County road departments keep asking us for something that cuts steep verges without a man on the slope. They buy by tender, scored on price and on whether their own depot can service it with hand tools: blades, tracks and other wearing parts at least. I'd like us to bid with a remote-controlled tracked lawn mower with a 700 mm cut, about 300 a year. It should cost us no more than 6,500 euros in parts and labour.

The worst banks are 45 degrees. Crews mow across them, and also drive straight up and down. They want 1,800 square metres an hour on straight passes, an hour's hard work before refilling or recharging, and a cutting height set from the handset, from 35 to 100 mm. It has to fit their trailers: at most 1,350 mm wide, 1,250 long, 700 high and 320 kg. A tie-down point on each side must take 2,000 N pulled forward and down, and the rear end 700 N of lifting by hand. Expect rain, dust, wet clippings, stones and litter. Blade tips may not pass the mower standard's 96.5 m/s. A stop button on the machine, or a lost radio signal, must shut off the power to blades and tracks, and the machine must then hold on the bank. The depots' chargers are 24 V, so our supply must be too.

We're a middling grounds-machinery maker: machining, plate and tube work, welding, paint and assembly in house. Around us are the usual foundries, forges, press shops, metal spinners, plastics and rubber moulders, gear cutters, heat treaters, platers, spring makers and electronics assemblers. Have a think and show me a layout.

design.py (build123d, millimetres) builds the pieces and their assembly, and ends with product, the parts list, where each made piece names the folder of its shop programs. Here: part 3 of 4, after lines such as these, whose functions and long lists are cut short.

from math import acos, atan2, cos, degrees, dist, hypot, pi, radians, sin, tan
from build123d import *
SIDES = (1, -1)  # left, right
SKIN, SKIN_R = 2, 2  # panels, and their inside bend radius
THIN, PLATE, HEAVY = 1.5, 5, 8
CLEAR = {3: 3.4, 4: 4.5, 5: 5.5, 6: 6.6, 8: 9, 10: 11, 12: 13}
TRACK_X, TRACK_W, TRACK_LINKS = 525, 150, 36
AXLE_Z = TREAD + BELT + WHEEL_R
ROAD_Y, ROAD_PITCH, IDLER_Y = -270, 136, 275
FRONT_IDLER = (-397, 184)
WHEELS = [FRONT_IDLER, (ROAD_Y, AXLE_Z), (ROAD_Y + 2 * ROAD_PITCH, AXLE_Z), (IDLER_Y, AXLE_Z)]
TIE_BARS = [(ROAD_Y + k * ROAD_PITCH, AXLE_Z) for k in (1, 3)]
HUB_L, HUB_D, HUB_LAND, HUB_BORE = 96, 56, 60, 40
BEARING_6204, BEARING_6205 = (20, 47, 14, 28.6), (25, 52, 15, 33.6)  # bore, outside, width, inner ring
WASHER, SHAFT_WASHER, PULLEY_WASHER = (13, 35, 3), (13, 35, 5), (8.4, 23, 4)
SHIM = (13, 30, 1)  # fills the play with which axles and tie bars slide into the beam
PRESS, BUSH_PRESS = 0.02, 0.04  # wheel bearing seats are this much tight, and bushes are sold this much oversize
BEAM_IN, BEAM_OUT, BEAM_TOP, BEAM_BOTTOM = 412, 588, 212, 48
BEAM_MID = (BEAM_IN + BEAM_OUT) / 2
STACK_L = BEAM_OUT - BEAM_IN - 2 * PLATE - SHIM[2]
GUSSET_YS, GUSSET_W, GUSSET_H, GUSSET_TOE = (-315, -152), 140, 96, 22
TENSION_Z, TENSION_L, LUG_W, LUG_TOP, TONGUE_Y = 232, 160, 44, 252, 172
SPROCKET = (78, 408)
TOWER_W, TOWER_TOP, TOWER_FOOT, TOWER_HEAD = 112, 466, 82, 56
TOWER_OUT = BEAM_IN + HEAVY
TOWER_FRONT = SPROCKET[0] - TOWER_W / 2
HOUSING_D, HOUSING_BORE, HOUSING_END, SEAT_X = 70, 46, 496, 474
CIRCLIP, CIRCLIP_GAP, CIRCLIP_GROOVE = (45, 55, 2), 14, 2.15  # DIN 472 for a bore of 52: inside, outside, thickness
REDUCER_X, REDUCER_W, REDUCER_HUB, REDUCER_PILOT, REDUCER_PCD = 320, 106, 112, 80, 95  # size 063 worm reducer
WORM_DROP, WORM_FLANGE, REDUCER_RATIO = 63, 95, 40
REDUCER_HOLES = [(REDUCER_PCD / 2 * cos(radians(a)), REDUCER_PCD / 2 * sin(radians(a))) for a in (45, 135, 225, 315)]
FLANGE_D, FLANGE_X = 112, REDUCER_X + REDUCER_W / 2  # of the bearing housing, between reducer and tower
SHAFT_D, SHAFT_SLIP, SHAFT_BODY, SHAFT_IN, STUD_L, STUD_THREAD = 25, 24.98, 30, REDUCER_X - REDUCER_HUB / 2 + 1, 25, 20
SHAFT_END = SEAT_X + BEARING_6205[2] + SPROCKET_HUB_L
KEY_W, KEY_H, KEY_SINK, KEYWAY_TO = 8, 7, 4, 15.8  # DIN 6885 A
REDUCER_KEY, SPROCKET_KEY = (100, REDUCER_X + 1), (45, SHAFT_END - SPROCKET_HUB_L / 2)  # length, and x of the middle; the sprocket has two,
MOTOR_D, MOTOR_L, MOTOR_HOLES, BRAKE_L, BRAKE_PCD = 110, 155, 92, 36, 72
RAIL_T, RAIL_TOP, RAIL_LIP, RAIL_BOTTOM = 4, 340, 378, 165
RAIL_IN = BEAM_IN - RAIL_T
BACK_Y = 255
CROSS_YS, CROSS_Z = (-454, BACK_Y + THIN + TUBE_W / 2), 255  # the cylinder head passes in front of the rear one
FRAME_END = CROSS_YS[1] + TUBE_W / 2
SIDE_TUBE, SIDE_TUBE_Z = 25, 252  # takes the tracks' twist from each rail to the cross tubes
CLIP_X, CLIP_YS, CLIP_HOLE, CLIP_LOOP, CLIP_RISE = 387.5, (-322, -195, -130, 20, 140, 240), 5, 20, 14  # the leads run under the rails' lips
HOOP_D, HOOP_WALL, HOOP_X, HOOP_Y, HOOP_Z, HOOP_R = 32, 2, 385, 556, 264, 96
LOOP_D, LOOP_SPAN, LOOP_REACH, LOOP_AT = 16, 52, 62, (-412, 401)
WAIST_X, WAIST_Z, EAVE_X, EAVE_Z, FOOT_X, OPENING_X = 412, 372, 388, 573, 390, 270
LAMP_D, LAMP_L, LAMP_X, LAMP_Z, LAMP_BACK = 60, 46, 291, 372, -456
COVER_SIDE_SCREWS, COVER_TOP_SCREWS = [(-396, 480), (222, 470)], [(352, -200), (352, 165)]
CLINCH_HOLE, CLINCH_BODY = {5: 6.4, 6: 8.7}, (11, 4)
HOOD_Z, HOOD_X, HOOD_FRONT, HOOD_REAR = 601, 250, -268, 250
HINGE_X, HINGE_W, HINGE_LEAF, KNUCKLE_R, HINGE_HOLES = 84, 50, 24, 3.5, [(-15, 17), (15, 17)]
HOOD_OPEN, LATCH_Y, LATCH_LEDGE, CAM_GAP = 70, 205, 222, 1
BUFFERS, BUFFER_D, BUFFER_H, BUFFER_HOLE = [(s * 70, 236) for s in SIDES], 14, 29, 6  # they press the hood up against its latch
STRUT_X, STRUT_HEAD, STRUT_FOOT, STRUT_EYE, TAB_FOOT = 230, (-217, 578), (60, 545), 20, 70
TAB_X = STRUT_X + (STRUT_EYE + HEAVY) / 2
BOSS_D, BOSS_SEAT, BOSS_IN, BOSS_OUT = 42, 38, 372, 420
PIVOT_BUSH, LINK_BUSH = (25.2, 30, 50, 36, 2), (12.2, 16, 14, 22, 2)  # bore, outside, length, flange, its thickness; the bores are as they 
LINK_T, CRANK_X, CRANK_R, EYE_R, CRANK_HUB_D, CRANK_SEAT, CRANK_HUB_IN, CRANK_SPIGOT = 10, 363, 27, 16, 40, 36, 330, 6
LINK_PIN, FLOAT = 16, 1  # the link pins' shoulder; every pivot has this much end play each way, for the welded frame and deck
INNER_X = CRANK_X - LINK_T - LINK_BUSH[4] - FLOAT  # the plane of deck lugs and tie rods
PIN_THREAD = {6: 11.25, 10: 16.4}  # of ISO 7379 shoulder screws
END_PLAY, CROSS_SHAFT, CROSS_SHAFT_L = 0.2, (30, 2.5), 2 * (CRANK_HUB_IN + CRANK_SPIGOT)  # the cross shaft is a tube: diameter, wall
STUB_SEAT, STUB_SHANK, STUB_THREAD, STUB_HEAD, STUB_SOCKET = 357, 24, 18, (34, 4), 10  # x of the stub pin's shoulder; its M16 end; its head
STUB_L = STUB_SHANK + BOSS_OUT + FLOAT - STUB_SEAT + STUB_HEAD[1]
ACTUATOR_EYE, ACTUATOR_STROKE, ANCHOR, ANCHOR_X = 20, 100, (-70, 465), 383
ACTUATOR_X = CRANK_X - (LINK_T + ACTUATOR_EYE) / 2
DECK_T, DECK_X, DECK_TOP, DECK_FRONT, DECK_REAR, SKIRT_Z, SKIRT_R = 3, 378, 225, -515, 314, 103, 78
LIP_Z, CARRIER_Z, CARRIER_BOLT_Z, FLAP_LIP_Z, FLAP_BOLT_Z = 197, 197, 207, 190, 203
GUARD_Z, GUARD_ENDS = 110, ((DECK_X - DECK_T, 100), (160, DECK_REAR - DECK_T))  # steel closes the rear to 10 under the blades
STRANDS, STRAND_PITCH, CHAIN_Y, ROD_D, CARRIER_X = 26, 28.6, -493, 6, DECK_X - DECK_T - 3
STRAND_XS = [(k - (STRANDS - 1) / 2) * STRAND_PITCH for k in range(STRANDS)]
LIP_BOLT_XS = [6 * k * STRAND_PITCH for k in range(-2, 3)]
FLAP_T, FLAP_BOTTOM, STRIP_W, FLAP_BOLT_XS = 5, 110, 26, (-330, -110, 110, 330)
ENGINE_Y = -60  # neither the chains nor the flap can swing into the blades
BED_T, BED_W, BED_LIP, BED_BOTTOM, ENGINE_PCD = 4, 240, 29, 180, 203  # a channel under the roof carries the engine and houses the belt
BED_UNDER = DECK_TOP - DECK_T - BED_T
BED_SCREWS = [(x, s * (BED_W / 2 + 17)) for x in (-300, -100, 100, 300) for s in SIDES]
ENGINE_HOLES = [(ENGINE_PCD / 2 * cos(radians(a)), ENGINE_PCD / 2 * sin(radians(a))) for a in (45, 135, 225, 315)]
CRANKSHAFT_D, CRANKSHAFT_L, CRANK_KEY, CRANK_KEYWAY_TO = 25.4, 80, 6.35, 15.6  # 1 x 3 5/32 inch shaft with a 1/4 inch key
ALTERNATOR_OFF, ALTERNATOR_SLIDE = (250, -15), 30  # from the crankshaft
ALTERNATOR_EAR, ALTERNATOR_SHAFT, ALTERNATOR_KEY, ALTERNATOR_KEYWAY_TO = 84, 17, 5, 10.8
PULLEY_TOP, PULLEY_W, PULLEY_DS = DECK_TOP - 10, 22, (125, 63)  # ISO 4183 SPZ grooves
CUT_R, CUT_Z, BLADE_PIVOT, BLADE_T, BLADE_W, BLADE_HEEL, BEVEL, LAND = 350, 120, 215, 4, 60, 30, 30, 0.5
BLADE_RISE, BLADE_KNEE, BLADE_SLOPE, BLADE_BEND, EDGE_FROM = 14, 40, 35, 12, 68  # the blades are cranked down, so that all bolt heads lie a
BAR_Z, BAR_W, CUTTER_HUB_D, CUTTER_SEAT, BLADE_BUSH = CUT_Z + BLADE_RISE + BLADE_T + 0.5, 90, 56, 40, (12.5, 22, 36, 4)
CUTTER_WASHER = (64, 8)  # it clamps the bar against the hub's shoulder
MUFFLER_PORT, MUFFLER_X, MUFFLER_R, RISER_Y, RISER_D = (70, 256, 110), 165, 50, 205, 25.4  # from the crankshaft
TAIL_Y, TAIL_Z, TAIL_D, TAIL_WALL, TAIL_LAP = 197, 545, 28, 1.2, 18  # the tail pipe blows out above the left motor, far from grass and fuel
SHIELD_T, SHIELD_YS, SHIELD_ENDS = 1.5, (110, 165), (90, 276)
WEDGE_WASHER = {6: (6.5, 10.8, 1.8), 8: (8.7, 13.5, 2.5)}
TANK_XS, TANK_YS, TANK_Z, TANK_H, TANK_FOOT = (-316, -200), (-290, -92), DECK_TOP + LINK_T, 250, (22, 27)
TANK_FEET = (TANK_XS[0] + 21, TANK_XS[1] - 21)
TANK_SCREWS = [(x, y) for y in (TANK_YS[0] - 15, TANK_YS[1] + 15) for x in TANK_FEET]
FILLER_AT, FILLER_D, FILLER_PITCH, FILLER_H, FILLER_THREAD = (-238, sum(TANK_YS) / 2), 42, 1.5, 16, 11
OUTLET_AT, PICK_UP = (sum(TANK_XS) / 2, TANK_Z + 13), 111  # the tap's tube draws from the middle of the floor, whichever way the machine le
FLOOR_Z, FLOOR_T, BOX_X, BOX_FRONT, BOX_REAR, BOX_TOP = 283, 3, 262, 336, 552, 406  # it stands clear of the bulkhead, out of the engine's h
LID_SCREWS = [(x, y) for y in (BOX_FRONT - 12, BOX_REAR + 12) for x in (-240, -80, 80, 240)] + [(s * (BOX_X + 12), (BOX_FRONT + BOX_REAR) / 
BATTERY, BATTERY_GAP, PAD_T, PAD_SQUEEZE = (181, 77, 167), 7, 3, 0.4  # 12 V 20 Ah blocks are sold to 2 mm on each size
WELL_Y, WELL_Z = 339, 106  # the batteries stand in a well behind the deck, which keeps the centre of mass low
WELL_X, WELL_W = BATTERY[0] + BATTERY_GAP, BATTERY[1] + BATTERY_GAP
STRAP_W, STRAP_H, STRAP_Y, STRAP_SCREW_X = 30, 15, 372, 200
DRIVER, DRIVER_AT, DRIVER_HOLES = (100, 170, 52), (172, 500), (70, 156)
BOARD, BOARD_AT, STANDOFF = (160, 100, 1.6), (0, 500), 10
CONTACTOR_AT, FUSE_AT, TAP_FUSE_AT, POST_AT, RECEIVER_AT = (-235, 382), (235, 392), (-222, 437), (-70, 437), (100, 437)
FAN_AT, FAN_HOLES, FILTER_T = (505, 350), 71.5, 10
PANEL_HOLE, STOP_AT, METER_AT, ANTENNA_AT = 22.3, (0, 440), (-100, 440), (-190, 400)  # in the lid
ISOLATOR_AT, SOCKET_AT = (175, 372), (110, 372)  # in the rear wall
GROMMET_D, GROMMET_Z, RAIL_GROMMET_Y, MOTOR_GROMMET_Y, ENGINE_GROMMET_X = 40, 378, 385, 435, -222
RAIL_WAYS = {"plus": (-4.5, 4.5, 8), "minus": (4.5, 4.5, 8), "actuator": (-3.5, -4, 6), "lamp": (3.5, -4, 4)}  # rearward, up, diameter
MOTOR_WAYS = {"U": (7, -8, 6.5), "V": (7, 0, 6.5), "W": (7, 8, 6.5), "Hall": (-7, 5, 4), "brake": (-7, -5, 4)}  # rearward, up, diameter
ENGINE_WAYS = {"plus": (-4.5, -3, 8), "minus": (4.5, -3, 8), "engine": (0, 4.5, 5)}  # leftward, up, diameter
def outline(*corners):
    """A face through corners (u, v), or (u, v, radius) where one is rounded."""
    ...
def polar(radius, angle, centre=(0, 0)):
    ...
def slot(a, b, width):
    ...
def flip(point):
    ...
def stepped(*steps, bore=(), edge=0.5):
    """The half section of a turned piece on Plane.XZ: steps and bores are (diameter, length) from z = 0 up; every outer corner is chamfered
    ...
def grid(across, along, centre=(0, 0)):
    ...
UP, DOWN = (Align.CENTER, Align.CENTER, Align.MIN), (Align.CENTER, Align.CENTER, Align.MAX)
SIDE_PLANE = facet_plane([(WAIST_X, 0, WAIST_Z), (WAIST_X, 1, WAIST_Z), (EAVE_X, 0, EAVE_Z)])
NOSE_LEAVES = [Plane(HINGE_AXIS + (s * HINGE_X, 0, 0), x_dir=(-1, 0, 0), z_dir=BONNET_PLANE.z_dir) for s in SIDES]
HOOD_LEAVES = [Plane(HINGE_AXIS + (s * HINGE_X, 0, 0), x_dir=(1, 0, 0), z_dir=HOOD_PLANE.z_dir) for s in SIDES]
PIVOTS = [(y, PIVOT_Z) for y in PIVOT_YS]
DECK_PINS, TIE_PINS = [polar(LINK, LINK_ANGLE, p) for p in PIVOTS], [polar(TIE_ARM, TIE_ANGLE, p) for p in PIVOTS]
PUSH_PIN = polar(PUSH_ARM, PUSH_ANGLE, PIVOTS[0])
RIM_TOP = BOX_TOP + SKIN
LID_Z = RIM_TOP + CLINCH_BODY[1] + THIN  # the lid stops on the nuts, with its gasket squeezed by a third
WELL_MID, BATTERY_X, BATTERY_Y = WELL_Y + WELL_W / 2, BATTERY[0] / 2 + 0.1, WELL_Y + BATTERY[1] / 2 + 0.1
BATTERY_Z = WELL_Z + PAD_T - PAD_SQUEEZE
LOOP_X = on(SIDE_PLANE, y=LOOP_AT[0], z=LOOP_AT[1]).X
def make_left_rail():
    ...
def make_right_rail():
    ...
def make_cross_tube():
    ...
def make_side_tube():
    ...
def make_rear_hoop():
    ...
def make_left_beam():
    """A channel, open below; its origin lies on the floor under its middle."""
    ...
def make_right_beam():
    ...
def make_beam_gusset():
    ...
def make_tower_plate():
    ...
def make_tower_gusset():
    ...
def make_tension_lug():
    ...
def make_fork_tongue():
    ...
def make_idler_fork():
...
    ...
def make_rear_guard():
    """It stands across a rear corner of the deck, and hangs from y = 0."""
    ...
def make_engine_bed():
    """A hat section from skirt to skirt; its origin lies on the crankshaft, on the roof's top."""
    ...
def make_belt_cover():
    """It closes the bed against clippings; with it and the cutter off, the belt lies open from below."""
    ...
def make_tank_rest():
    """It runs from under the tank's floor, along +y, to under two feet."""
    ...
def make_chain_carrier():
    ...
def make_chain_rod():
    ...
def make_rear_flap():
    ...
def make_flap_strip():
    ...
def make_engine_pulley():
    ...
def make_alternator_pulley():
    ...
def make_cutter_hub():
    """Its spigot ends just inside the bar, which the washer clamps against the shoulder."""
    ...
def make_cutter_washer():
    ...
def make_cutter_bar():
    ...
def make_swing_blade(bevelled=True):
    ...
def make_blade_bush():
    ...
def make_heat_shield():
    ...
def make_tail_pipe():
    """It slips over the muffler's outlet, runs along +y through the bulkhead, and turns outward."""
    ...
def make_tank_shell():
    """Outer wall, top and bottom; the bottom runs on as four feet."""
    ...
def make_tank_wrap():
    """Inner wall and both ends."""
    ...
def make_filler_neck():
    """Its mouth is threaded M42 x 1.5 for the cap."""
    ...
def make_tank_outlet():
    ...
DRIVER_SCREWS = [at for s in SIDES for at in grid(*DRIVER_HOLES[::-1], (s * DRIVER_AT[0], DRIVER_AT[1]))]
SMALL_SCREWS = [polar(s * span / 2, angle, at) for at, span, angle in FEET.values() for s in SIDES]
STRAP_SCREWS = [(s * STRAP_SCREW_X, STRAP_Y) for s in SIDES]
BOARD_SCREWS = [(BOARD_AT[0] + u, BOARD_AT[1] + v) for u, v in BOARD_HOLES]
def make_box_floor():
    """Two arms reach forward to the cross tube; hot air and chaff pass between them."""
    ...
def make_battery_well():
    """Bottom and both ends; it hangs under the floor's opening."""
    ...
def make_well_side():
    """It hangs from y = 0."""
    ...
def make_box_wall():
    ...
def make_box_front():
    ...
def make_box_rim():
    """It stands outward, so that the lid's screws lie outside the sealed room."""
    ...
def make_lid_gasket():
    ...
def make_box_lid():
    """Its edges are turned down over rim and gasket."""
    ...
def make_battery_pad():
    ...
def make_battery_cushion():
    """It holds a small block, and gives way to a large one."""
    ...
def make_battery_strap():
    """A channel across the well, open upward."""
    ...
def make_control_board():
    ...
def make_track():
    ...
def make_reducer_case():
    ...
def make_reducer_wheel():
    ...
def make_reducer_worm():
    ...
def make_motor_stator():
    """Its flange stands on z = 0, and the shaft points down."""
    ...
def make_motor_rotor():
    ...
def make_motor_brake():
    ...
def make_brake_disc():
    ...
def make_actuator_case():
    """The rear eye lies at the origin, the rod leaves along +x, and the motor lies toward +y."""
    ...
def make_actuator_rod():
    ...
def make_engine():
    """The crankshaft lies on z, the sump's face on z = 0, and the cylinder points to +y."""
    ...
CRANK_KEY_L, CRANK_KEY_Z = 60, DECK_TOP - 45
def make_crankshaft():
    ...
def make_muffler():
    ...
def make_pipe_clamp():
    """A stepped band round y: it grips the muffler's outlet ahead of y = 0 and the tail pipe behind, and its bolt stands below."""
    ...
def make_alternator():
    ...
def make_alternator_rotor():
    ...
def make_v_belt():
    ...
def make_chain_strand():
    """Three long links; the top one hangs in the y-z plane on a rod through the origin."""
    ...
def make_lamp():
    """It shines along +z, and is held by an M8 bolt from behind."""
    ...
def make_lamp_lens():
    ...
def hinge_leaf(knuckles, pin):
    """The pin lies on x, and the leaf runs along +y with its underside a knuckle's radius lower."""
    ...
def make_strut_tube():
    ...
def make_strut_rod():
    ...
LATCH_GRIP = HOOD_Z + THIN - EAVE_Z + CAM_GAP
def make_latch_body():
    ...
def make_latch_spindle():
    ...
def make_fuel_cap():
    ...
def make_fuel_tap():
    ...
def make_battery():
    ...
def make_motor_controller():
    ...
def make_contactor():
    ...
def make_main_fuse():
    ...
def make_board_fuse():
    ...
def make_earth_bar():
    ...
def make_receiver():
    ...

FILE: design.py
def make_filter_guard():
    """Its louvres slope down and outward, and a mat lies behind them; up is +y."""
    with BuildPart() as guard:
        with BuildSketch():
            RectangleRounded(84, 84, 6)
            with Locations(*grid(FAN_HOLES, FAN_HOLES)):
                Circle(CLEAR[4] / 2, mode=Mode.SUBTRACT)
        extrude(amount=FILTER_T)
        Cylinder(78 / 2, FILTER_T / 2, align=UP, mode=Mode.SUBTRACT)
        with Locations(*[(0, y, FILTER_T * 0.75) for y in range(-25, 26, 10)]):
            Box(58, 5, FILTER_T + 4, rotation=(35, 0, 0), mode=Mode.SUBTRACT)
    return guard.part


def make_filter_mat():
    with BuildPart() as mat:
        Cylinder(78 / 2, FILTER_T / 2, align=UP)
    return mat.part


def make_fan():
    with BuildPart() as fan:
        with BuildSketch():
            RectangleRounded(80, 80, 4)
            Circle(38, mode=Mode.SUBTRACT)
            Circle(16)
            with PolarLocations(27, 7):
                Rectangle(27, 9, rotation=20)
            with Locations(*grid(FAN_HOLES, FAN_HOLES)):
                Circle(CLEAR[4] / 2, mode=Mode.SUBTRACT)
        extrude(amount=25)
    return fan.part


def panel_unit(depth, *head):
    """A unit for a 22 mm panel hole: an M22 barrel below z = 0, and its head as (diameter, height) steps."""
    with BuildPart() as unit:
        revolve(stepped(*head, edge=1), Axis.Z)
        Cylinder(22 / 2, 18, align=DOWN)
        Cylinder(19 / 2, depth, align=DOWN)
    return unit.part


def make_isolator():
    with BuildPart() as switch:
        with Locations((0, 0, -THIN)):
            Cylinder(24, 26, align=DOWN)
            Cylinder(22 / 2, 10, align=UP)
        with Locations(*[(s * 13, 0, -THIN - 26) for s in SIDES]):
            Cylinder(5, 14, align=DOWN)
        with Locations((0, 0, 10 - THIN)):
            Box(18, 6, 12, align=UP)
    return switch.part


def make_antenna():
    with BuildPart() as antenna:
        revolve(stepped((30, 14), (10, 70), edge=2), Axis.Z)
        Cylinder(12 / 2, 16, align=DOWN)
    return antenna.part


def entry_grommet(ways):
    """It is sold split, so that it closes round leads that have their plugs and lugs on; the split isn't drawn"""
    with BuildPart() as grommet:
        with Locations((0, 0, -2)):
            add(Solid.revolve(stepped((GROMMET_D + 3, 2), (GROMMET_D, THIN), (GROMMET_D + 6, 2), edge=0.7), 360, Axis.Z))
        for u, v, d in ways:
            with Locations((u, v)):
                Cylinder(d / 2 + 0.1, 10, mode=Mode.SUBTRACT)
    return grommet.part


def push_in(head, hole, sheet):
    """A head on z = 0, with a barbed stem for a hole in a sheet."""
    with BuildPart() as part:
        add(head)
        Cylinder(hole / 2, sheet, align=DOWN)
        with Locations((0, 0, -sheet)):
            Cone(hole / 2 - 0.8, hole / 2 + 0.5, 2.5, align=DOWN)
    return part.part


def make_cable_clip():
    with BuildPart() as head:
        Cylinder(4, CLIP_RISE - CLIP_LOOP / 2 - 0.5, align=UP)
        with BuildSketch(Plane.XZ):
            with Locations((0, CLIP_RISE)):
                Circle(CLIP_LOOP / 2 + 2.5)
                Circle(CLIP_LOOP / 2 + 1, mode=Mode.SUBTRACT)
        extrude(amount=2, both=True)
    return push_in(head.part, CLIP_HOLE, RAIL_T)


P_CLIP_LOOP = (-24, 12)  # from its screw


def make_p_clip():
    """Its tab lies on z = 0, and the leads pass along y."""
    with BuildPart() as clip:
        with BuildSketch():
            add(slot((0, 0), (P_CLIP_LOOP[0] + 7, 0), 14))
            Circle(CLEAR[8] / 2, mode=Mode.SUBTRACT)
        extrude(amount=1.5)
        with BuildSketch(Plane.XZ):
            with Locations(P_CLIP_LOOP):
                Circle(P_CLIP_LOOP[1] - 0.2)
                Circle(P_CLIP_LOOP[1] - 1.5, mode=Mode.SUBTRACT)
        extrude(amount=7, both=True)
    return clip.part


def make_socket_cap():
    with BuildPart() as cap:
        with BuildSketch():
            RegularPolygon(STUB_SOCKET / 2 + 0.06, 6, major_radius=False)
        extrude(amount=-6)
    return cap.part


def make_hood_buffer():
    with BuildPart() as head:
        Cone(BUFFER_D / 2, BUFFER_D / 2 - 1.5, BUFFER_H, align=UP)
    return push_in(head.part, BUFFER_HOLE, THIN)


def flanged_bush(bore, outside, length, flange, thickness):
    with BuildPart() as bush:
        revolve(stepped((flange, thickness), (outside + BUSH_PRESS, length - thickness), bore=[(bore, length)], edge=0.3), Axis.Z)
    return bush.part


def ring(bore, outside, width):
    with BuildPart() as part:
        Cylinder(outside / 2, width, align=UP)
        Cylinder(bore / 2, width, align=UP, mode=Mode.SUBTRACT)
    return part.part


def make_circlip():
    with BuildPart() as clip:
        add(ring(*CIRCLIP))
        Box(CIRCLIP[1], CIRCLIP_GAP, CIRCLIP[2], align=(Align.MIN, Align.CENTER, Align.MIN), mode=Mode.SUBTRACT)
    return clip.part


def inner_ring(bore, outside, width, race):
    return ring(bore, race, width)


def outer_ring(bore, outside, width, race):
    with BuildPart() as part:
        add(ring(race + 0.1, outside, width))
        with Locations((0, 0, 0), (0, 0, width)):
            Cylinder(outside / 2 - 3.5, 0.6, mode=Mode.SUBTRACT)  # the seals lie back
    return part.part


HEX = {4: (7, 2.8, 3.2, 5), 5: (8, 3.5, 4.7, 6.2), 6: (10, 4, 5.2, 7), 8: (13, 5.3, 6.8, 9.2), 10: (16, 6.4, 8.4, 11.4), 11.11: (15.9, 7.1, 0, 0), 12: (18, 7.5, 10.8, 14.4)}  # flats, head, nut, lock nut


def hexagon(flats, height):
    with BuildPart() as part:
        with BuildSketch():
            RegularPolygon(flats / 2, 6, major_radius=False)
        extrude(amount=height)
        edge = flats * 0.06
        revolve(Plane.XZ * outline((0, 0), (flats / 2 - 0.01, 0), (flats * 0.6, edge), (flats * 0.6, height - edge), (flats / 2 - 0.01, height), (0, height)), Axis.Z, mode=Mode.INTERSECT)
    return part.part


def hex_bolt(d, length):
    with BuildPart() as bolt:
        add(hexagon(*HEX[d][:2]))
        Cylinder(d / 2, length, align=DOWN)
    return bolt.part


def cup_square_bolt(d, length, head, height, neck):
    with BuildPart() as bolt:
        revolve(Plane.XZ * outline((0, 0), (head / 2, 0), (head / 2, height * 0.2), (head * 0.35, height * 0.7), (head * 0.15, height), (0, height)), Axis.Z)
        Box(d + 0.3, d + 0.3, neck, align=DOWN)
        Cylinder(d / 2, length, align=DOWN)
    return bolt.part


def nut(d, flats, height, collar=0):
    with BuildPart() as part:
        add(hexagon(flats, height))
        if collar:
            Cylinder(flats * 0.45, collar, align=UP)
        Cylinder(d / 2, 4 * height, mode=Mode.SUBTRACT)
    return part.part


def plain_nut(d):
    return nut(d, HEX[d][0], HEX[d][2])


def lock_nut(d):
    return nut(d, HEX[d][0], *HEX[d][2:])


def socket_screw(d, length, head, height, shoulder=None, dome=False):
    """A cap, button or shoulder screw; shoulder is (diameter, length)."""
    with BuildPart() as screw:
        rim = [(head / 2, height * 0.15), (head * 0.42, height * 0.55), (head * 0.25, height)] if dome else [(head / 2, height * 0.9), (head * 0.45, height)]
        revolve(Plane.XZ * outline((0, 0), (head / 2, 0), *rim, (0, height)), Axis.Z)
        Cylinder(d / 2, length, align=DOWN)
        if shoulder:
            Cylinder(shoulder[0] / 2, shoulder[1], align=DOWN)
        with BuildSketch(Plane.XY.offset(height)):
            RegularPolygon(d * 0.32, 6, major_radius=False)
        extrude(amount=-height * 0.55, mode=Mode.SUBTRACT)
    return screw.part


def shoulder_pin(d, shoulder):
    """ISO 7379, by its thread and the length of its shoulder."""
    return socket_screw(d, shoulder + PIN_THREAD[d], *{6: (13, 5.5), 10: (18, 8)}[d], (d + 1.98, shoulder))


def clinch_nut(d, body, height):
    with BuildPart() as part:
        Cylinder(body / 2, height, align=UP)
        Cylinder(CLINCH_HOLE[d] / 2, 0.9, align=DOWN)
        Cylinder(d / 2, 10, mode=Mode.SUBTRACT)
    return part.part


def make_standoff():
    with BuildPart() as pillar:
        with BuildSketch():
            RegularPolygon(5.5 / 2, 6, major_radius=False)
        extrude(amount=STANDOFF)
        Cylinder(3 / 2, 6, align=DOWN)
        with Locations((0, 0, STANDOFF)):
            Cylinder(3 / 2, 7, align=DOWN, mode=Mode.SUBTRACT)
    return pillar.part


def parallel_key(width, height, length):
    """It lies along z, and stands from x = 0 toward +x."""
    with BuildPart() as key:
        with BuildSketch(Plane.YZ):
            SlotOverall(length, width, rotation=90)
        extrude(amount=height)
    return key.part


# ---- Placing

def axial(side, x, at, way=1):
    """At x on one side, with z pointing outward (way -1: inward) and x up."""
    return Plane((side * x, *at), x_dir=(0, 0, 1), z_dir=(side * way, 0, 0)).location


def lengthwise(side, x, at, angle=0):
    """For a plate that stands along the machine: x to the rear and y up, turned by angle."""
    return Plane((side * x, *at), x_dir=(0, *polar(1, angle)), z_dir=(1, 0, 0)).location


def crosswise(side, x, y, z):
    """For a plate that stands across the machine: x outward and y up."""
    return Plane((side * x, y, z), x_dir=(side, 0, 0), z_dir=(0, -side, 0)).location


def facing(at, way):
    return Plane(at, z_dir=way).location


def aim(start, end):
    return degrees(atan2(end[1] - start[1], end[0] - start[0]))


def sided(side, vector):
    return Vector(vector) if side > 0 else flip(Vector(vector))


def cover_fixings(side, out, way):
    """The four screw places of a side cover, a depth out from the panel's inside."""
    spots = [(Vector(on_side(*at)), SIDE_PLANE.z_dir) for at in COVER_SIDE_SCREWS] + [(Vector(*at, EAVE_Z), Vector(0, 0, 1)) for at in COVER_TOP_SCREWS]
    return [facing(sided(side, at + normal * out), sided(side, normal) * way) for at, normal in spots]


if __name__ == "__main__":
    OVER = Rot(180, 0, 0)
    ALTERNATOR_X, ALTERNATOR_Y = ALTERNATOR_OFF[0], ENGINE_Y + ALTERNATOR_OFF[1]
    ENGINE_AT, ALTERNATOR_AT = Pos(0, ENGINE_Y, DECK_TOP), Pos(ALTERNATOR_X, ALTERNATOR_Y, DECK_TOP)
    PORT_SCREWS = [ENGINE_AT * facing(Vector(MUFFLER_PORT) + (6, 0, s * 30), (1, 0, 0)) for s in SIDES]
    SHIELD_SCREWS = [ENGINE_AT * Pos(MUFFLER_X, y, MUFFLER_PORT[2] + MUFFLER_R + 12 + SHIELD_T) for y in SHIELD_YS]
    OUTLET = Plane((OUTLET_AT[0], TANK_YS[1], OUTLET_AT[1]), x_dir=(-1, 0, 0), z_dir=(0, 1, 0)).location
    ENGINE_ENTRIES = [crosswise(1, ENGINE_GROMMET_X, y, GROMMET_Z) for y in (BACK_Y + THIN, BOX_FRONT)]
    RAIL_ENTRIES, MOTOR_ENTRIES = [[Plane((s * BOX_X, y, GROMMET_Z), x_dir=(0, 1, 0), z_dir=(s, 0, 0)).location for s in SIDES] for y in (RAIL_GROMMET_Y, MOTOR_GROMMET_Y)]
    P_CLIP = axial(-1, REDUCER_X - REDUCER_W / 2, SPROCKET, -1) * Pos(*REDUCER_HOLES[1])
    GUARDS = [Plane(sided(s, Vector(GUARD_ENDS[0]) + Vector(GUARD_ENDS[1])) / 2 + (0, 0, DECK_TOP - DECK_T), x_dir=way, z_dir=way.cross(Vector(0, 0, 1))).location
              for s in SIDES for way in [sided(s, Vector(GUARD_ENDS[1]) - Vector(GUARD_ENDS[0]))]]
    HUB_IN = TRACK_X - HUB_L / 2
    WHEEL_BEARINGS = [axial(s, x, at) for s in SIDES for at in WHEELS for x in (HUB_IN, HUB_IN + HUB_L - BEARING_6204[2])]
    AXLE_ENDS = [axial(s, x, at, way) for s in SIDES for at in WHEELS + TIE_BARS for x, way in ((BEAM_OUT, 1), (BEAM_IN, -1))]
    MOTORS = [Plane((s * REDUCER_X, SPROCKET[0] + WORM_FLANGE, SPROCKET[1] - WORM_DROP), x_dir=(-1, 0, 0), z_dir=(0, 1, 0)).location for s in SIDES]
    ACTUATORS = [Plane((s * ACTUATOR_X, *ANCHOR), x_dir=(0, *polar(1, aim(ANCHOR, PUSH_PIN))), z_dir=(-1, 0, 0)).location for s in SIDES]
    STRUT = lengthwise(1, STRUT_X, STRUT_HEAD, aim(STRUT_HEAD, STRUT_FOOT))  # rod down, so that its oil damps the end of the stroke
    HINGE_SPOTS = [leaf.location * Pos(*hole, -KNUCKLE_R) for leaf in NOSE_LEAVES + HOOD_LEAVES for hole in HINGE_HOLES]
    LAMPS = [facing((s * LAMP_X, LAMP_BACK, LAMP_Z), (0, -1, 0)) for s in SIDES]
    BLADES = [Pos(0, ENGINE_Y, CUT_Z) * Rot(0, 0, angle) * Pos(BLADE_PIVOT, 0) for angle in (0, 180)]
    VENTS = [Plane((s * (BOX_X + THIN), *FAN_AT), x_dir=(0, s, 0), z_dir=(s, 0, 0)).location for s in SIDES]
    FILTERS = [VENTS[0], VENTS[1] * Pos(0, 0, 25)]
    ISOLATOR, SOCKET = [Plane((x, BOX_REAR + THIN, z), x_dir=(1, 0, 0), z_dir=(0, 1, 0)).location for x, z in (ISOLATOR_AT, SOCKET_AT)]
    RETURNS = [RETURN_PLANE.offset(SKIN / 2), Plane(flip(RETURN_PLANE.offset(SKIN / 2).origin), x_dir=flip(RETURN_PLANE.x_dir), z_dir=-flip(RETURN_PLANE.z_dir))]
    LOOPS = [Pos(s * LOOP_X, *LOOP_AT) * Rot(0, 0, 90 - s * 90) for s in SIDES]
    CRANK_IN = CRANK_X - LINK_T / 2
    CUSHIONS = [*[Pos(s * BATTERY_X, STRAP_Y, FLOOR_Z) * OVER for s in SIDES], *[axial(s, WELL_X, (BATTERY_Y, BATTERY_Z + BATTERY[2] / 2), -1) for s in SIDES],
                *[Plane((s * BATTERY_X, WELL_Y + WELL_W, BATTERY_Z + BATTERY[2] / 2), x_dir=(0, 0, 1), z_dir=(0, -1, 0)).location for s in SIDES]]
    STUB_PINS = [axial(s, STUB_SEAT - STUB_SHANK, at) for s in SIDES for at in PIVOTS]

    def put(piece, places):
        return [place * piece for place in places]

    assembly = Compound(children=[
        make_left_rail(),  # Left rail-1
        make_right_rail(),  # Right rail-1
        *put(make_cross_tube(), [Pos(0, y, CROSS_Z) for y in CROSS_YS]),  # Cross tube
        *put(make_side_tube(), [Pos(s * (RAIL_IN - SIDE_TUBE / 2), sum(CROSS_YS) / 2, SIDE_TUBE_Z) * Rot(0, 0, 90) for s in SIDES]),  # Side tube
        Pos(0, FRAME_END, HOOP_Z) * make_rear_hoop(),  # Rear hoop-1
        Pos(BEAM_MID, 0, 0) * make_left_beam(),  # Left beam-1
        Pos(-BEAM_MID, 0, 0) * make_right_beam(),  # Right beam-1
        *put(make_beam_gusset(), [crosswise(s, BEAM_IN, y, BEAM_TOP) for s in SIDES for y in GUSSET_YS]),  # Beam gusset
        *put(make_tower_plate(), [lengthwise(s, BEAM_IN + HEAVY / 2, SPROCKET) for s in SIDES]),  # Tower plate
        *put(make_tower_gusset(), [crosswise(s, TOWER_OUT, SPROCKET[0] + end * (TOWER_W - PLATE) / 2, BEAM_TOP) for s in SIDES for end in (-1, 1)]),  # Tower gusset
        *put(make_tension_lug(), [crosswise(s, TRACK_X, TOWER_FRONT + HEAVY / 2, TENSION_Z) for s in SIDES]),  # Tension lug
        *put(make_pivot_boss(), [axial(s, BOSS_IN, at) for s in SIDES for at in PIVOTS]),  # Pivot boss
        *put(make_anchor_plate(), [lengthwise(s, ANCHOR_X, ANCHOR) for s in SIDES]),  # Anchor plate
        *put(make_anchor_boss(), [axial(s, ACTUATOR_X + ACTUATOR_EYE / 2, ANCHOR) for s in SIDES]),  # Anchor boss
        *put(make_lamp_post(), [crosswise(s, LAMP_X, LAMP_BACK + PLATE / 2, LAMP_Z) for s in SIDES]),  # Lamp post
        make_nose(),  # Nose-1
        *put(make_nose_return(), [plane.location for plane in RETURNS]),  # Nose return
        make_left_cheek(),  # Left cheek-1
        make_right_cheek(),  # Right cheek-1
        make_left_sill(),  # Left sill-1
        make_right_sill(),  # Right sill-1
        make_left_side_panel(),  # Left side panel-1
        make_right_side_panel(),  # Right side panel-1
        *put(make_tie_down_loop(), LOOPS),  # Tie-down loop
        *put(make_loop_doubler(), LOOPS),  # Loop doubler
        *put(make_loop_rib(), [crosswise(s, RAIL_IN, LOOP_AT[0] + end * LOOP_SPAN / 2, RAIL_TOP - RAIL_T) for s in SIDES for end in (-1, 1)]),  # Loop rib
        make_bulkhead(),  # Bulkhead-1
        lengthwise(1, TAB_X, STRUT_FOOT) * make_frame_tab(),  # Frame tab-1
        Pos(0, 0, FLOOR_Z) * make_box_floor(),  # Box floor-1
        make_battery_well(),  # Battery well-1
        *put(make_well_side(), [crosswise(1, 0, WELL_MID + s * (WELL_W + DECK_T) / 2, FLOOR_Z - FLOOR_T) for s in SIDES]),  # Well side
        make_box_wall(),  # Box wall-1
        crosswise(1, 0, BOX_FRONT, 0) * make_box_front(),  # Box front-1
        Pos(0, 0, BOX_TOP) * make_box_rim(),  # Box rim-1
        *put(clinch_nut(6, *CLINCH_BODY), [*cover_fixings(1, 0, -1), *cover_fixings(-1, 0, -1), *[Pos(*at, RIM_TOP) for at in LID_SCREWS], *[Pos(*at, FLOOR_Z - FLOOR_T) * OVER for at in STRAP_SCREWS]]),  # Clinch nut
        *put(make_cable_clip(), [Pos(s * CLIP_X, y, RAIL_TOP - RAIL_T) * OVER for s in SIDES for y in CLIP_YS]),  # Cable clip
        *put(make_hood_buffer(), [Pos(*at, EAVE_Z + THIN) for at in BUFFERS]),  # Hood buffer

        *put(make_wheel_hub(), [axial(s, HUB_IN, at) for s in SIDES for at in WHEELS[1:]]),  # Wheel hub
        *put(make_idler_hub(), [axial(s, HUB_IN, FRONT_IDLER) for s in SIDES]),  # Idler hub
        *put(make_wheel_dish(), [axial(s, TRACK_X, at, way) for s in SIDES for at in WHEELS[1:] for way in (-1, 1)]),  # Wheel dish
        *put(make_idler_disc(), [axial(s, TRACK_X, FRONT_IDLER) for s in SIDES]),  # Idler disc
        *put(inner_ring(*BEARING_6204), WHEEL_BEARINGS),  # Wheel bearing 2RS inner ring
        *put(outer_ring(*BEARING_6204), WHEEL_BEARINGS),  # Wheel bearing 2RS outer ring
        *put(make_axle(), [axial(s, BEAM_IN + PLATE, at) for s in SIDES for at in WHEELS]),  # Axle
        *put(make_bearing_spacer(), [axial(s, HUB_IN + BEARING_6204[2], at) for s in SIDES for at in WHEELS]),  # Bearing spacer
        *put(make_axle_collar(), [axial(s, HUB_IN + HUB_L, at) for s in SIDES for at in WHEELS]),  # Axle collar
        *put(make_tie_bar(), [axial(s, BEAM_IN + PLATE, at) for s in SIDES for at in TIE_BARS]),  # Tie bar
        *put(ring(*SHIM), [axial(s, BEAM_IN + PLATE + STACK_L, at) for s in SIDES for at in WHEELS + TIE_BARS]),  # Axle shim
        *put(ring(*WASHER), AXLE_ENDS),  # Large washer
        *put(hex_bolt(12, 25), [at * Pos(0, 0, WASHER[2]) for at in AXLE_ENDS]),  # Axle bolt, thread lock
        *put(make_idler_fork(), [Pos(s * BEAM_MID, IDLER_Y, AXLE_Z) for s in SIDES]),  # Idler fork
        *put(make_fork_tongue(), [crosswise(s, TRACK_X, TONGUE_Y, TENSION_Z) for s in SIDES]),  # Fork tongue
        *put(plain_nut(12), [facing((s * TRACK_X, TONGUE_Y - HEAVY / 2, TENSION_Z), (0, -1, 0)) for s in SIDES]),  # Tension weld nut
        *put(hex_bolt(12, TENSION_L), [facing((s * TRACK_X, TOWER_FRONT - END_PLAY, TENSION_Z), (0, -1, 0)) for s in SIDES]),  # Tension screw
        *put(plain_nut(12), [facing((s * TRACK_X, TOWER_FRONT + HEAVY + i * HEX[12][2], TENSION_Z), (0, 1, 0)) for s in SIDES for i in range(2)]),  # Thrust jam nut
        *put(make_track(), [Pos(s * TRACK_X, 0, 0) for s in SIDES]),  # Track

        *put(make_sprocket(), [lengthwise(s, TRACK_X, SPROCKET) for s in SIDES]),  # Sprocket
        *put(make_sprocket_hub(), [axial(s, SEAT_X + BEARING_6205[2], SPROCKET) for s in SIDES]),  # Sprocket hub
        *put(make_drive_shaft(), [axial(s, SHAFT_IN, SPROCKET) for s in SIDES]),  # Drive shaft
        *put(parallel_key(KEY_W, KEY_H, REDUCER_KEY[0]), [axial(s, REDUCER_KEY[1], SPROCKET) * Pos(SHAFT_D / 2 - KEY_SINK, 0) for s in SIDES]),  # Reducer key
        *put(parallel_key(KEY_W, KEY_H, SPROCKET_KEY[0]), [axial(s, SPROCKET_KEY[1], SPROCKET) * Rot(0, 0, a) * Pos(SHAFT_D / 2 - KEY_SINK, 0) for s in SIDES for a in (0, 180)]),  # Shaft key
        *put(inner_ring(*BEARING_6205), [axial(s, SEAT_X, SPROCKET) for s in SIDES]),  # Shaft bearing 2RS inner ring
        *put(outer_ring(*BEARING_6205), [axial(s, SEAT_X, SPROCKET) for s in SIDES]),  # Shaft bearing 2RS outer ring
        *put(make_circlip(), [axial(s, SEAT_X + BEARING_6205[2], SPROCKET) for s in SIDES]),  # Bearing circlip
        *put(ring(*SHAFT_WASHER), [axial(s, SHAFT_END, SPROCKET) for s in SIDES]),  # Shaft washer
        *put(lock_nut(12), [axial(s, SHAFT_END + SHAFT_WASHER[2], SPROCKET) for s in SIDES]),  # Sprocket nut
        *put(make_bearing_housing(), [axial(s, FLANGE_X, SPROCKET) for s in SIDES]),  # Bearing housing
        *put(make_reducer_case(), [Pos(s * REDUCER_X, *SPROCKET) for s in SIDES]),  # Reducer case
        *put(make_reducer_wheel(), [axial(s, REDUCER_X, SPROCKET) for s in SIDES]),  # Reducer wheel
        *put(make_reducer_worm(), MOTORS),  # Reducer worm
        *put(socket_screw(8, 60, 13, 8), [axial(s, TOWER_OUT, SPROCKET) * Pos(*at) for s in SIDES for at in REDUCER_HOLES]),  # Reducer screw, thread lock
        *put(make_motor_stator(), MOTORS),  # Drive motor stator
        *put(make_motor_rotor(), MOTORS),  # Drive motor rotor
        *put(socket_screw(6, 20, 10, 6), [motor * Pos(*at, 10) for motor in MOTORS for at in grid(MOTOR_HOLES, MOTOR_HOLES)]),  # Motor screw, thread lock
        *put(make_motor_brake(), [motor * Pos(0, 0, MOTOR_L) for motor in MOTORS]),  # Motor brake
        *put(make_brake_disc(), [motor * Pos(0, 0, MOTOR_L) for motor in MOTORS]),  # Brake disc
        *put(socket_screw(4, 45, 7, 4), [motor * Pos(*polar(BRAKE_PCD / 2, a), MOTOR_L + BRAKE_L) for motor in MOTORS for a in (90, 210, 330)]),  # Brake screw, thread lock

        *put(flanged_bush(*PIVOT_BUSH), [axial(s, BOSS_IN - PIVOT_BUSH[4], at) for s in SIDES for at in PIVOTS]),  # Pivot bush
        *put(make_front_crank(), [lengthwise(s, CRANK_X, PIVOTS[0]) for s in SIDES]),  # Front crank
        *put(make_rear_crank(), [lengthwise(s, CRANK_X, PIVOTS[1]) for s in SIDES]),  # Rear crank
        *put(make_crank_hub(), [axial(s, CRANK_HUB_IN, at) for s in SIDES for at in PIVOTS]),  # Crank hub
        Pos(0, *PIVOTS[0]) * make_cross_shaft(),  # Cross shaft-1
        *put(make_stub_pin(), STUB_PINS),  # Stub pin
        *put(make_socket_cap(), [at * Pos(0, 0, STUB_L) for at in STUB_PINS]),  # Socket cap
        *put(make_tie_rod(), [lengthwise(s, INNER_X, TIE_PINS[0]) for s in SIDES]),  # Tie rod
        *put(flanged_bush(*LINK_BUSH), [axial(s, CRANK_IN - LINK_BUSH[4], at) for s in SIDES for at in DECK_PINS] + [axial(s, CRANK_IN - FLOAT, at, -1) for s in SIDES for at in TIE_PINS]),  # Link bush
        *put(shoulder_pin(10, LINK_PIN), [axial(s, INNER_X + LINK_T / 2 + LINK_PIN, at) for s in SIDES for at in DECK_PINS] + [axial(s, CRANK_IN - LINK_PIN, at, -1) for s in SIDES for at in TIE_PINS]),  # Link pin, thread lock
        *put(make_actuator_case(), ACTUATORS),  # Lift actuator case
        *put(make_actuator_rod(), ACTUATORS),  # Lift actuator rod
        *put(shoulder_pin(10, ACTUATOR_EYE), [axial(s, CRANK_IN - ACTUATOR_EYE, at, -1) for s in SIDES for at in (PUSH_PIN, ANCHOR)]),  # Actuator pin, thread lock

        make_deck(),  # Deck-1
        ENGINE_AT * make_engine_bed(),  # Engine bed-1
        *put(clinch_nut(6, *CLINCH_BODY), [Pos(x, ENGINE_Y + y, BED_BOTTOM + BED_T) for x, y in BED_SCREWS]),  # Bed nut
        Pos(0, ENGINE_Y, BED_BOTTOM) * make_belt_cover(),  # Belt cover-1
        *put(hex_bolt(6, 12), [Pos(x, ENGINE_Y + y, BED_BOTTOM - DECK_T) * OVER for x, y in BED_SCREWS]),  # Belt cover bolt, thread lock
        *put(make_rear_guard(), GUARDS),  # Rear guard
        *put(make_tank_rest(), [Pos(sum(TANK_FEET) / 2, y, DECK_TOP) * Rot(0, 0, a) for (_, y), a in zip(TANK_SCREWS[::2], (180, 0))]),  # Tank rest
        *put(make_deck_lug(), [lengthwise(s, INNER_X, at) for s in SIDES for at in DECK_PINS]),  # Deck lug
        make_chain_carrier(),  # Chain carrier-1
        Pos(0, CHAIN_Y, CARRIER_Z + ROD_D / 2) * make_chain_rod(),  # Chain rod-1
        *put(make_chain_strand(), [Pos(x, CHAIN_Y, CARRIER_Z + ROD_D / 2) for x in STRAND_XS]),  # Chain strand
        *put(hex_bolt(6, 16), [facing((x, DECK_FRONT + DECK_T + SKIN, CARRIER_BOLT_Z), (0, 1, 0)) for x in LIP_BOLT_XS]),  # Carrier bolt
        crosswise(1, 0, DECK_REAR, FLAP_BOLT_Z) * make_rear_flap(),  # Rear flap-1
        crosswise(1, 0, DECK_REAR + FLAP_T, FLAP_BOLT_Z) * make_flap_strip(),  # Flap strip-1
        *put(hex_bolt(6, 20), [facing((x, DECK_REAR + FLAP_T + DECK_T, FLAP_BOLT_Z), (0, 1, 0)) for x in FLAP_BOLT_XS]),  # Flap bolt
        *put(lock_nut(6), [facing((x, y, z), (0, -1, 0)) for xs, y, z in ((LIP_BOLT_XS, DECK_FRONT, CARRIER_BOLT_Z), (FLAP_BOLT_XS, DECK_REAR - DECK_T, FLAP_BOLT_Z)) for x in xs]),  # Lip nut
        ENGINE_AT * make_engine(),  # Engine-1
        ENGINE_AT * make_crankshaft(),  # Engine crankshaft-1
        *put(hex_bolt(10, 25), [ENGINE_AT * Pos(*at, BED_UNDER - DECK_TOP) * OVER for at in ENGINE_HOLES]),  # Engine bolt, thread lock

        ENGINE_AT * make_muffler(),  # Muffler-1
        *put(ring(*WEDGE_WASHER[8]), PORT_SCREWS),  # Muffler lock washer
        *put(socket_screw(8, 20, 13, 8), [at * Pos(0, 0, WEDGE_WASHER[8][2]) for at in PORT_SCREWS]),  # Muffler screw
        ENGINE_AT * Pos(MUFFLER_X, 0, MUFFLER_PORT[2] + MUFFLER_R + 12) * make_heat_shield(),  # Heat shield-1
        *put(ring(*WEDGE_WASHER[6]), SHIELD_SCREWS),  # Shield lock washer
        *put(hex_bolt(6, 12), [at * Pos(0, 0, WEDGE_WASHER[6][2]) for at in SHIELD_SCREWS]),  # Shield bolt
        Pos(MUFFLER_X, TAIL_Y, TAIL_Z) * make_tail_pipe(),  # Tail pipe-1
        Pos(MUFFLER_X, TAIL_Y, TAIL_Z) * make_pipe_clamp(),  # Exhaust clamp-1
        Pos(CRANKSHAFT_D / 2 - 3.6, ENGINE_Y, CRANK_KEY_Z) * parallel_key(CRANK_KEY, CRANK_KEY, CRANK_KEY_L),  # Crankshaft key-1
        Pos(0, ENGINE_Y, PULLEY_TOP - PULLEY_W) * make_engine_pulley(),  # Engine pulley-1
        Pos(0, ENGINE_Y, BAR_Z + 0.5) * make_cutter_hub(),  # Cutter hub-1
        Pos(0, ENGINE_Y, BAR_Z) * make_cutter_bar(),  # Cutter bar-1
        Pos(0, ENGINE_Y, BAR_Z - CUTTER_WASHER[1]) * make_cutter_washer(),  # Cutter washer-1
        Pos(0, ENGINE_Y, BAR_Z - CUTTER_WASHER[1]) * OVER * hex_bolt(11.11, 38.1),  # Cutter bolt, thread lock-1
        *put(make_swing_blade(), BLADES),  # Swing blade
        *put(make_blade_bush(), [at * Pos(0, 0, BLADE_RISE - BLADE_BUSH[3]) for at in BLADES]),  # Blade bush
        *put(hex_bolt(12, 35), [at * Pos(0, 0, BLADE_RISE - BLADE_BUSH[3]) * OVER for at in BLADES]),  # Blade bolt
        *put(lock_nut(12), [at * Pos(0, 0, BAR_Z - CUT_Z + HEAVY) for at in BLADES]),  # Blade nut
        ALTERNATOR_AT * make_alternator(),  # Alternator-1
        ALTERNATOR_AT * make_alternator_rotor(),  # Alternator rotor-1
        Pos(ALTERNATOR_X, ALTERNATOR_Y, PULLEY_TOP - PULLEY_W) * make_alternator_pulley(),  # Alternator pulley-1
        Pos(ALTERNATOR_X, ALTERNATOR_Y, PULLEY_TOP - PULLEY_W - PULLEY_WASHER[2]) * ring(*PULLEY_WASHER),  # Pulley washer-1
        Pos(ALTERNATOR_X, ALTERNATOR_Y, PULLEY_TOP - PULLEY_W - PULLEY_WASHER[2]) * OVER * hex_bolt(8, 20),  # Pulley bolt, thread lock-1
        *put(cup_square_bolt(10, 35, 22.5, 4.8, 3), [ALTERNATOR_AT * Pos(0, s * ALTERNATOR_EAR, BED_UNDER - DECK_TOP) * OVER for s in SIDES]),  # Alternator bolt
        *put(lock_nut(10), [ALTERNATOR_AT * Pos(0, s * ALTERNATOR_EAR, 12) for s in SIDES]),  # Alternator nut
        Pos(0, ENGINE_Y, PULLEY_TOP - PULLEY_W / 2) * make_v_belt(),  # V-belt-1

        make_tank_shell(),  # Tank shell-1
        make_tank_wrap(),  # Tank wrap-1
        Pos(*FILLER_AT, TANK_Z + TANK_H - 3) * make_filler_neck(),  # Filler neck-1
        Pos(*FILLER_AT, TANK_Z + TANK_H + FILLER_H) * make_fuel_cap(),  # Fuel cap-1
        OUTLET * Pos(0, 0, -3) * make_tank_outlet(),  # Tank outlet-1
        OUTLET * Pos(0, 0, 12) * make_fuel_tap(),  # Fuel tap-1
        *put(socket_screw(6, 10, 10, 6), [Pos(*at, TANK_Z + THIN) for at in TANK_SCREWS]),  # Foot screw, thread lock
        *put(make_lamp(), LAMPS),  # Headlamp
        *put(make_lamp_lens(), [at * Pos(0, 0, LAMP_L - 0.5) for at in LAMPS]),  # Headlamp lens
        *put(hex_bolt(8, 16), [at * Pos(0, 0, -PLATE) * OVER for at in LAMPS]),  # Lamp bolt, thread lock

        make_left_cover(),  # Left cover-1
        make_right_cover(),  # Right cover-1
        *put(ring(6.4, 18, 1.6), [at for s in SIDES for at in cover_fixings(s, SKIN + THIN, 1)[:2]]),  # Cover washer
        *put(socket_screw(6, 12, 10.5, 3.3, dome=True), [at for s in SIDES for at in cover_fixings(s, SKIN + THIN + 1.6, 1)[:2] + cover_fixings(s, SKIN + THIN, 1)[2:]] + [Pos(*at, LID_Z) for at in LID_SCREWS]),  # Cover screw, thread lock
        make_hood_top(),  # Hood top-1
        make_hood_front(),  # Hood front-1
        *put(hinge_leaf([(-20, 10), (20, 10)], True), [leaf.location for leaf in NOSE_LEAVES]),  # Hinge fixed leaf
        *put(hinge_leaf([(0, 29.8)], False), [leaf.location for leaf in HOOD_LEAVES]),  # Hinge moving leaf
        *put(socket_screw(5, 8, 9.5, 2.75, dome=True), [at * Pos(0, 0, 1.5) for at in HINGE_SPOTS]),  # Hinge screw, thread lock
        *put(clinch_nut(5, 8.7, 2), [at * Pos(0, 0, -SKIN) * OVER for at in HINGE_SPOTS]),  # Hinge nut
        lengthwise(1, TAB_X, STRUT_HEAD) * make_hood_tab(),  # Hood tab-1
        STRUT * make_strut_tube(),  # Gas strut tube-1
        STRUT * make_strut_rod(),  # Gas strut rod-1
        *put(shoulder_pin(6, STRUT_EYE), [axial(1, STRUT_X - STRUT_EYE / 2, at, -1) for at in (STRUT_HEAD, STRUT_FOOT)]),  # Strut pin, thread lock
        Pos(0, LATCH_Y, HOOD_Z + THIN) * make_latch_body(),  # Latch body-1
        Pos(0, LATCH_Y, HOOD_Z + THIN) * make_latch_spindle(),  # Latch spindle-1
        Pos(0, LATCH_Y, HOOD_Z) * OVER * nut(16, 24, 8),  # Latch nut-1
        Pos(0, LATCH_Y, EAVE_Z - CAM_GAP - RAIL_T) * make_latch_cam(),  # Latch cam-1
        Pos(0, LATCH_Y, EAVE_Z - CAM_GAP - RAIL_T) * OVER * socket_screw(5, 12, 9.5, 2.75, dome=True),  # Cam screw, thread lock-1

        Pos(0, BATTERY_Y, WELL_Z) * make_battery_pad(),  # Battery pad-1
        *put(make_battery(), [Pos(s * BATTERY_X, BATTERY_Y, BATTERY_Z) for s in SIDES]),  # Battery
        Pos(0, STRAP_Y, FLOOR_Z) * make_battery_strap(),  # Battery strap-1
        *put(make_battery_cushion(), CUSHIONS),  # Battery cushion
        *put(socket_screw(6, 12, 10, 6), [Pos(*at, FLOOR_Z + SKIN) for at in STRAP_SCREWS]),  # Strap screw, thread lock
        *put(make_motor_controller(), [Pos(s * DRIVER_AT[0], DRIVER_AT[1], FLOOR_Z) * Rot(0, 0, s * 90) for s in SIDES]),  # Motor controller
        Pos(*CONTACTOR_AT, FLOOR_Z) * make_contactor(),  # Contactor-1
        Pos(*FUSE_AT, FLOOR_Z) * make_main_fuse(),  # Main fuse-1
        Pos(*TAP_FUSE_AT, FLOOR_Z) * make_board_fuse(),  # Board fuse-1
        Pos(*POST_AT, FLOOR_Z) * make_earth_bar(),  # Earth bar-1
        Pos(*RECEIVER_AT, FLOOR_Z) * make_receiver(),  # Radio receiver-1
        *put(socket_screw(4, 8, 7, 4), [Pos(*at, FLOOR_Z + 4) for at in DRIVER_SCREWS + SMALL_SCREWS]),  # Unit screw, nylon patch
        *put(make_standoff(), [Pos(*at, FLOOR_Z) for at in BOARD_SCREWS]),  # Standoff
        Pos(*BOARD_AT, FLOOR_Z + STANDOFF) * make_control_board(),  # Control board-1
        *put(socket_screw(3, 6, 5.5, 3), [Pos(*at, FLOOR_Z + STANDOFF + BOARD[2]) for at in BOARD_SCREWS]),  # Board screw, nylon patch
        VENTS[1] * make_fan(),  # Box fan-1
        *put(make_filter_guard(), FILTERS),  # Filter guard
        *put(make_filter_mat(), FILTERS),  # Filter mat
        *put(socket_screw(4, 20, 7, 4), [FILTERS[0] * Pos(*at, FILTER_T) for at in grid(FAN_HOLES, FAN_HOLES)]),  # Filter screw
        *put(socket_screw(4, 45, 7, 4), [FILTERS[1] * Pos(*at, FILTER_T) for at in grid(FAN_HOLES, FAN_HOLES)]),  # Fan screw
        *put(lock_nut(4), [vent * Pos(*at, -THIN) * OVER for vent in VENTS for at in grid(FAN_HOLES, FAN_HOLES)]),  # Fan nut
        RAIL_ENTRIES[0] * entry_grommet(RAIL_WAYS.values()),  # Left entry grommet-1
        RAIL_ENTRIES[1] * entry_grommet([(u, -v, d) for u, v, d in (RAIL_WAYS["actuator"], RAIL_WAYS["lamp"])]),  # Right entry grommet-1
        *put(entry_grommet(MOTOR_WAYS.values()), MOTOR_ENTRIES),  # Motor entry grommet
        *put(entry_grommet(ENGINE_WAYS.values()), ENGINE_ENTRIES),  # Engine entry grommet
        P_CLIP * make_p_clip(),  # P-clip-1
        P_CLIP * Pos(0, 0, 1.5) * socket_screw(8, 16, 13, 8),  # Clip screw, thread lock-1
        Pos(0, 0, RIM_TOP) * make_lid_gasket(),  # Lid gasket-1
        make_box_lid(),  # Box lid-1
        Pos(*STOP_AT, LID_Z) * panel_unit(45, (30, 10), (22, 8), (40, 14)),  # Emergency stop button-1
        Pos(*METER_AT, LID_Z) * panel_unit(38, (30, 8)),  # Voltmeter-1
        SOCKET * panel_unit(26, (30, 4), (26, 10)),  # Charging socket-1
        ISOLATOR * make_isolator(),  # Main switch-1
        *put(nut(22, 27, 6), [Pos(*at, LID_Z - THIN) * OVER for at in (STOP_AT, METER_AT)] + [SOCKET * Pos(0, 0, -THIN) * OVER, ISOLATOR]),  # Panel nut
        Pos(*ANTENNA_AT, LID_Z) * make_antenna(),  # Antenna-1
        Pos(*ANTENNA_AT, LID_Z - THIN) * OVER * nut(12, 18, 6),  # Antenna nut-1
    ])


    # ---- The product

    def of(name, *numbers):
        return [f"{name}-{n}" for n in numbers or (1,)]

    def run(name, first, count):
        return of(name, *range(first, first + count))

    def made(material, finish, *names):
        return {name: {"folder": name.lower().replace(" ", "_").replace("-", "_"), "material": material, "finish": finish} for name in names}

    def bought(name, finish, grams, material="steel", **more):
        return {"bought": name, "finish": finish, "material": material, "grams": grams, **more}

    def thread(d, pitch, start, end, male=False):
        return {"male": male, "d": d, "pitch": pitch, "from": list(start), "to": list(end)}

    def shoulder_screw(d, pitch, shoulder, grams):
        return bought(f"shoulder screw ISO 7379 {d + 2} x {round(shoulder)} M{d}", "zinc steel", grams, threads=[thread(d, pitch, (0, 0, -shoulder), (0, 0, -shoulder - PIN_THREAD[d]), True)])

    BLACK, ORANGE, RED, ZINC, ALLOY, PLASTIC = "#2b2b2f paint", "#f58a1f paint", "#b81c24 paint", "zinc steel", "aluminium", "black plastic"
    S235, DC01, S355, C45, FREE_CUTTING = "mild steel S235", "steel DC01", "structural steel S355", "steel C45", "free-cutting steel 11SMnPb30"
    REDUCER = "worm gearbox reducer size 063, 40:1, hollow shaft 25, sealed"
    MOTOR = "brushless motor 24 V 1200 W 3000 rpm with Hall sensor encoder, IP65"
    ACTUATOR = "linear actuator 24 V 1500 N, stroke 100, self-locking, with limit switches and potentiometer"
    ENGINE = "four-stroke petrol motor (engine) 452 cc 18 hp, vertical 25.4 x 80 shaft, governor set and sealed at 2600 rpm off load, automatic choke, pulse fuel pump, 24 V starter, low-oil switch"
    ALTERNATOR, HINGE, STRUT_NAME, LATCH, LAMP = "alternator 28 V 2 kW with rectifier and regulator", "stainless butt hinge 50 x 48", "gas spring 15/6, 80 N, stroke 145, bushed eyes", "stainless quarter-turn latch M16 with detent", "LED headlamp 24 V 10 W, 60 mm"
    BRAKE, FILTER = "spring-applied brake 24 V 20 W 4 N m with keyed hub, enclosed", "fan filter 80 with louvred guard and mat, IP54"
    M22 = [thread(22, 1.5, (0, 0, 0), (0, 0, -18), True)]

    pieces = {
        **made(S235, BLACK, "Left rail", "Right rail", "Cross tube", "Side tube", "Rear hoop", "Left beam", "Right beam", "Beam gusset", "Tower plate", "Tower gusset", "Tension lug", "Anchor plate", "Lamp post",
               "Loop doubler", "Frame tab", "Box floor", "Battery well", "Well side", "Idler fork", "Fork tongue", "Idler disc", "Deck", "Engine bed", "Belt cover", "Rear guard", "Tank rest", "Deck lug", "Flap strip"),
        **made(S355, BLACK, "Tie-down loop", "Loop rib", "Pivot boss", "Anchor boss", "Idler hub", "Sprocket", "Sprocket hub", "Front crank", "Rear crank", "Cross shaft", "Tie rod", "Cutter hub", "Cutter bar"),
        **made(DC01, BLACK, "Nose", "Nose return", "Left cheek", "Right cheek", "Left sill", "Right sill", "Left side panel", "Right side panel", "Bulkhead", "Box wall", "Box front", "Box rim", "Box lid",
               "Tank shell", "Tank wrap"),
        **made(S235, BLACK, "Tank outlet"),
        **made(DC01, ORANGE, "Left cover", "Right cover", "Hood top", "Hood front"), **made(S235, ORANGE, "Hood tab"),
        **made(S355, RED, "Wheel hub"), **made(DC01, RED, "Wheel dish"),
        "Filler neck": {"folder": "filler_neck", "material": S235, "finish": BLACK, "threads": [thread(FILLER_D, FILLER_PITCH, (0, 0, FILLER_H + 3), (0, 0, FILLER_H + 3 - FILLER_THREAD), True)]},
        "Crank hub": {"folder": "crank_hub", "material": S355, "finish": BLACK, "threads": [thread(16, 2, (0, 0, 0), (0, 0, STUB_SEAT - CRANK_HUB_IN - STUB_SHANK + STUB_THREAD))]},
        **made(C45, ZINC, "Axle", "Drive shaft", "Cutter washer", "Blade bush"),
        "Stub pin": {"folder": "stub_pin", "material": C45, "finish": "blackened steel", "threads": [thread(16, 2, (0, 0, 0), (0, 0, STUB_THREAD), True)]},  # zinc plated and passivated black
        **made(FREE_CUTTING, ZINC, "Tie bar", "Engine pulley", "Alternator pulley"), **made(S355, ZINC, "Bearing spacer", "Axle collar"),
        **made(S235, ZINC, "Chain rod", "Latch cam"), **made(DC01, ZINC, "Battery strap", "Chain carrier"), **made("stainless steel 304", "stainless steel", "Heat shield", "Tail pipe"),
        **made("aluminium 6061-T6", BLACK, "Bearing housing"), **made("wear steel 450 HB", BLACK, "Swing blade"),
        **made("rubber NBR", "black rubber", "Rear flap", "Battery pad"), **made("foam", "black rubber", "Lid gasket", "Battery cushion"), **made("FR4", "green", "Control board"),
        "Track": bought("rubber track 150 x 60 x 36 with steel cord", "#35322f rubber", 9500, "rubber"),
        "Reducer case": bought(REDUCER, "#4a4f55 paint", 4200, ALLOY, threads=[thread(8, 1.25, (s * REDUCER_W / 2, *at), (s * (REDUCER_W / 2 - 18), *at)) for s in SIDES for at in REDUCER_HOLES]
                               + [thread(6, 1, (x, WORM_FLANGE, z), (x, WORM_FLANGE - 12, z)) for x, z in grid(MOTOR_HOLES, MOTOR_HOLES, (0, -WORM_DROP))]),
        "Reducer wheel": bought(REDUCER, "bronze", 1400, "bronze"), "Reducer worm": bought(REDUCER, "steel", 600),
        "Drive motor stator": bought(MOTOR, BLACK, 3900, ALLOY, threads=[thread(4, 0.7, (*polar(BRAKE_PCD / 2, a), MOTOR_L), (*polar(BRAKE_PCD / 2, a), MOTOR_L - 12)) for a in (90, 210, 330)]),
        "Drive motor rotor": bought(MOTOR, "steel", 1700), "Motor brake": bought(BRAKE, "blackened steel", 800), "Brake disc": bought(BRAKE, "steel", 100),
        "Lift actuator case": bought(ACTUATOR, ALLOY, 1000, ALLOY), "Lift actuator rod": bought(ACTUATOR, "stainless steel", 250, "stainless steel"),
        "Engine": bought(ENGINE, "#3a3b3e paint", 22500, ALLOY, threads=[thread(10, 1.5, (*at, 0), (*at, 25)) for at in ENGINE_HOLES]
                         + [thread(8, 1.25, Vector(MUFFLER_PORT) + (0, 0, s * 30), Vector(MUFFLER_PORT) + (-18, 0, s * 30)) for s in SIDES]),
        "Engine crankshaft": bought(ENGINE, "steel", 8500, threads=[thread(11.11, 1.27, (0, 0, -CRANKSHAFT_L), (0, 0, 32 - CRANKSHAFT_L))]),
        "Muffler": bought("muffler with gasket, spark arrester and raised 1 inch outlet for a 452 cc engine", "blackened steel", 1700, threads=[thread(6, 1, (MUFFLER_X, y, MUFFLER_PORT[2] + MUFFLER_R + 12), (MUFFLER_X, y, MUFFLER_PORT[2] + MUFFLER_R - 2)) for y in SHIELD_YS]),
        "Alternator": bought(ALTERNATOR, ALLOY, 3200, ALLOY),
        "Alternator rotor": bought(ALTERNATOR, "steel", 2000, threads=[thread(8, 1.25, (0, 0, PULLEY_TOP - DECK_TOP - PULLEY_W + 1), (0, 0, PULLEY_TOP - DECK_TOP - PULLEY_W + 21))]),
        "V-belt": bought("V-belt XPZ 800", "black rubber", 55, "rubber"),
        "Chain strand": bought("long-link chain 4 x 35, three links", ZINC, 28),
        "Headlamp": bought(LAMP, "chrome", 170, ALLOY, threads=[thread(8, 1.25, (0, 0, 0), (0, 0, 15))]), "Headlamp lens": bought(LAMP, "clear", 15, "glass"),
        "Hinge fixed leaf": bought(HINGE, "stainless steel", 22, "stainless steel"), "Hinge moving leaf": bought(HINGE, "stainless steel", 18, "stainless steel"),
        "Gas strut tube": bought(STRUT_NAME, BLACK, 100), "Gas strut rod": bought(STRUT_NAME, "chrome", 55),
        "Latch body": bought(LATCH, "stainless steel", 25, "stainless steel", threads=[thread(16, 1.5, (0, 0, 0), (0, 0, -LATCH_GRIP + 0.1), True)]),
        "Latch spindle": bought(LATCH, "stainless steel", 28, "stainless steel", threads=[thread(5, 0.8, (0, 0, -LATCH_GRIP - RAIL_T + 0.3), (0, 0, -LATCH_GRIP - RAIL_T + 14))]),
        "Fuel cap": bought("fuel cap M42 x 1.5 with NBR seal and roll-over vent valve", PLASTIC, 25, "PA6", threads=[thread(FILLER_D, FILLER_PITCH, (0, 0, 0), (0, 0, 2 - FILLER_THREAD))]),
        "Fuel tap": bought("fuel tap M10 with pick-up tube, strainer and sealing ring", "brass", 60, "brass", threads=[thread(10, 1.5, (0, 0, 0), (0, 0, -12), True)]),
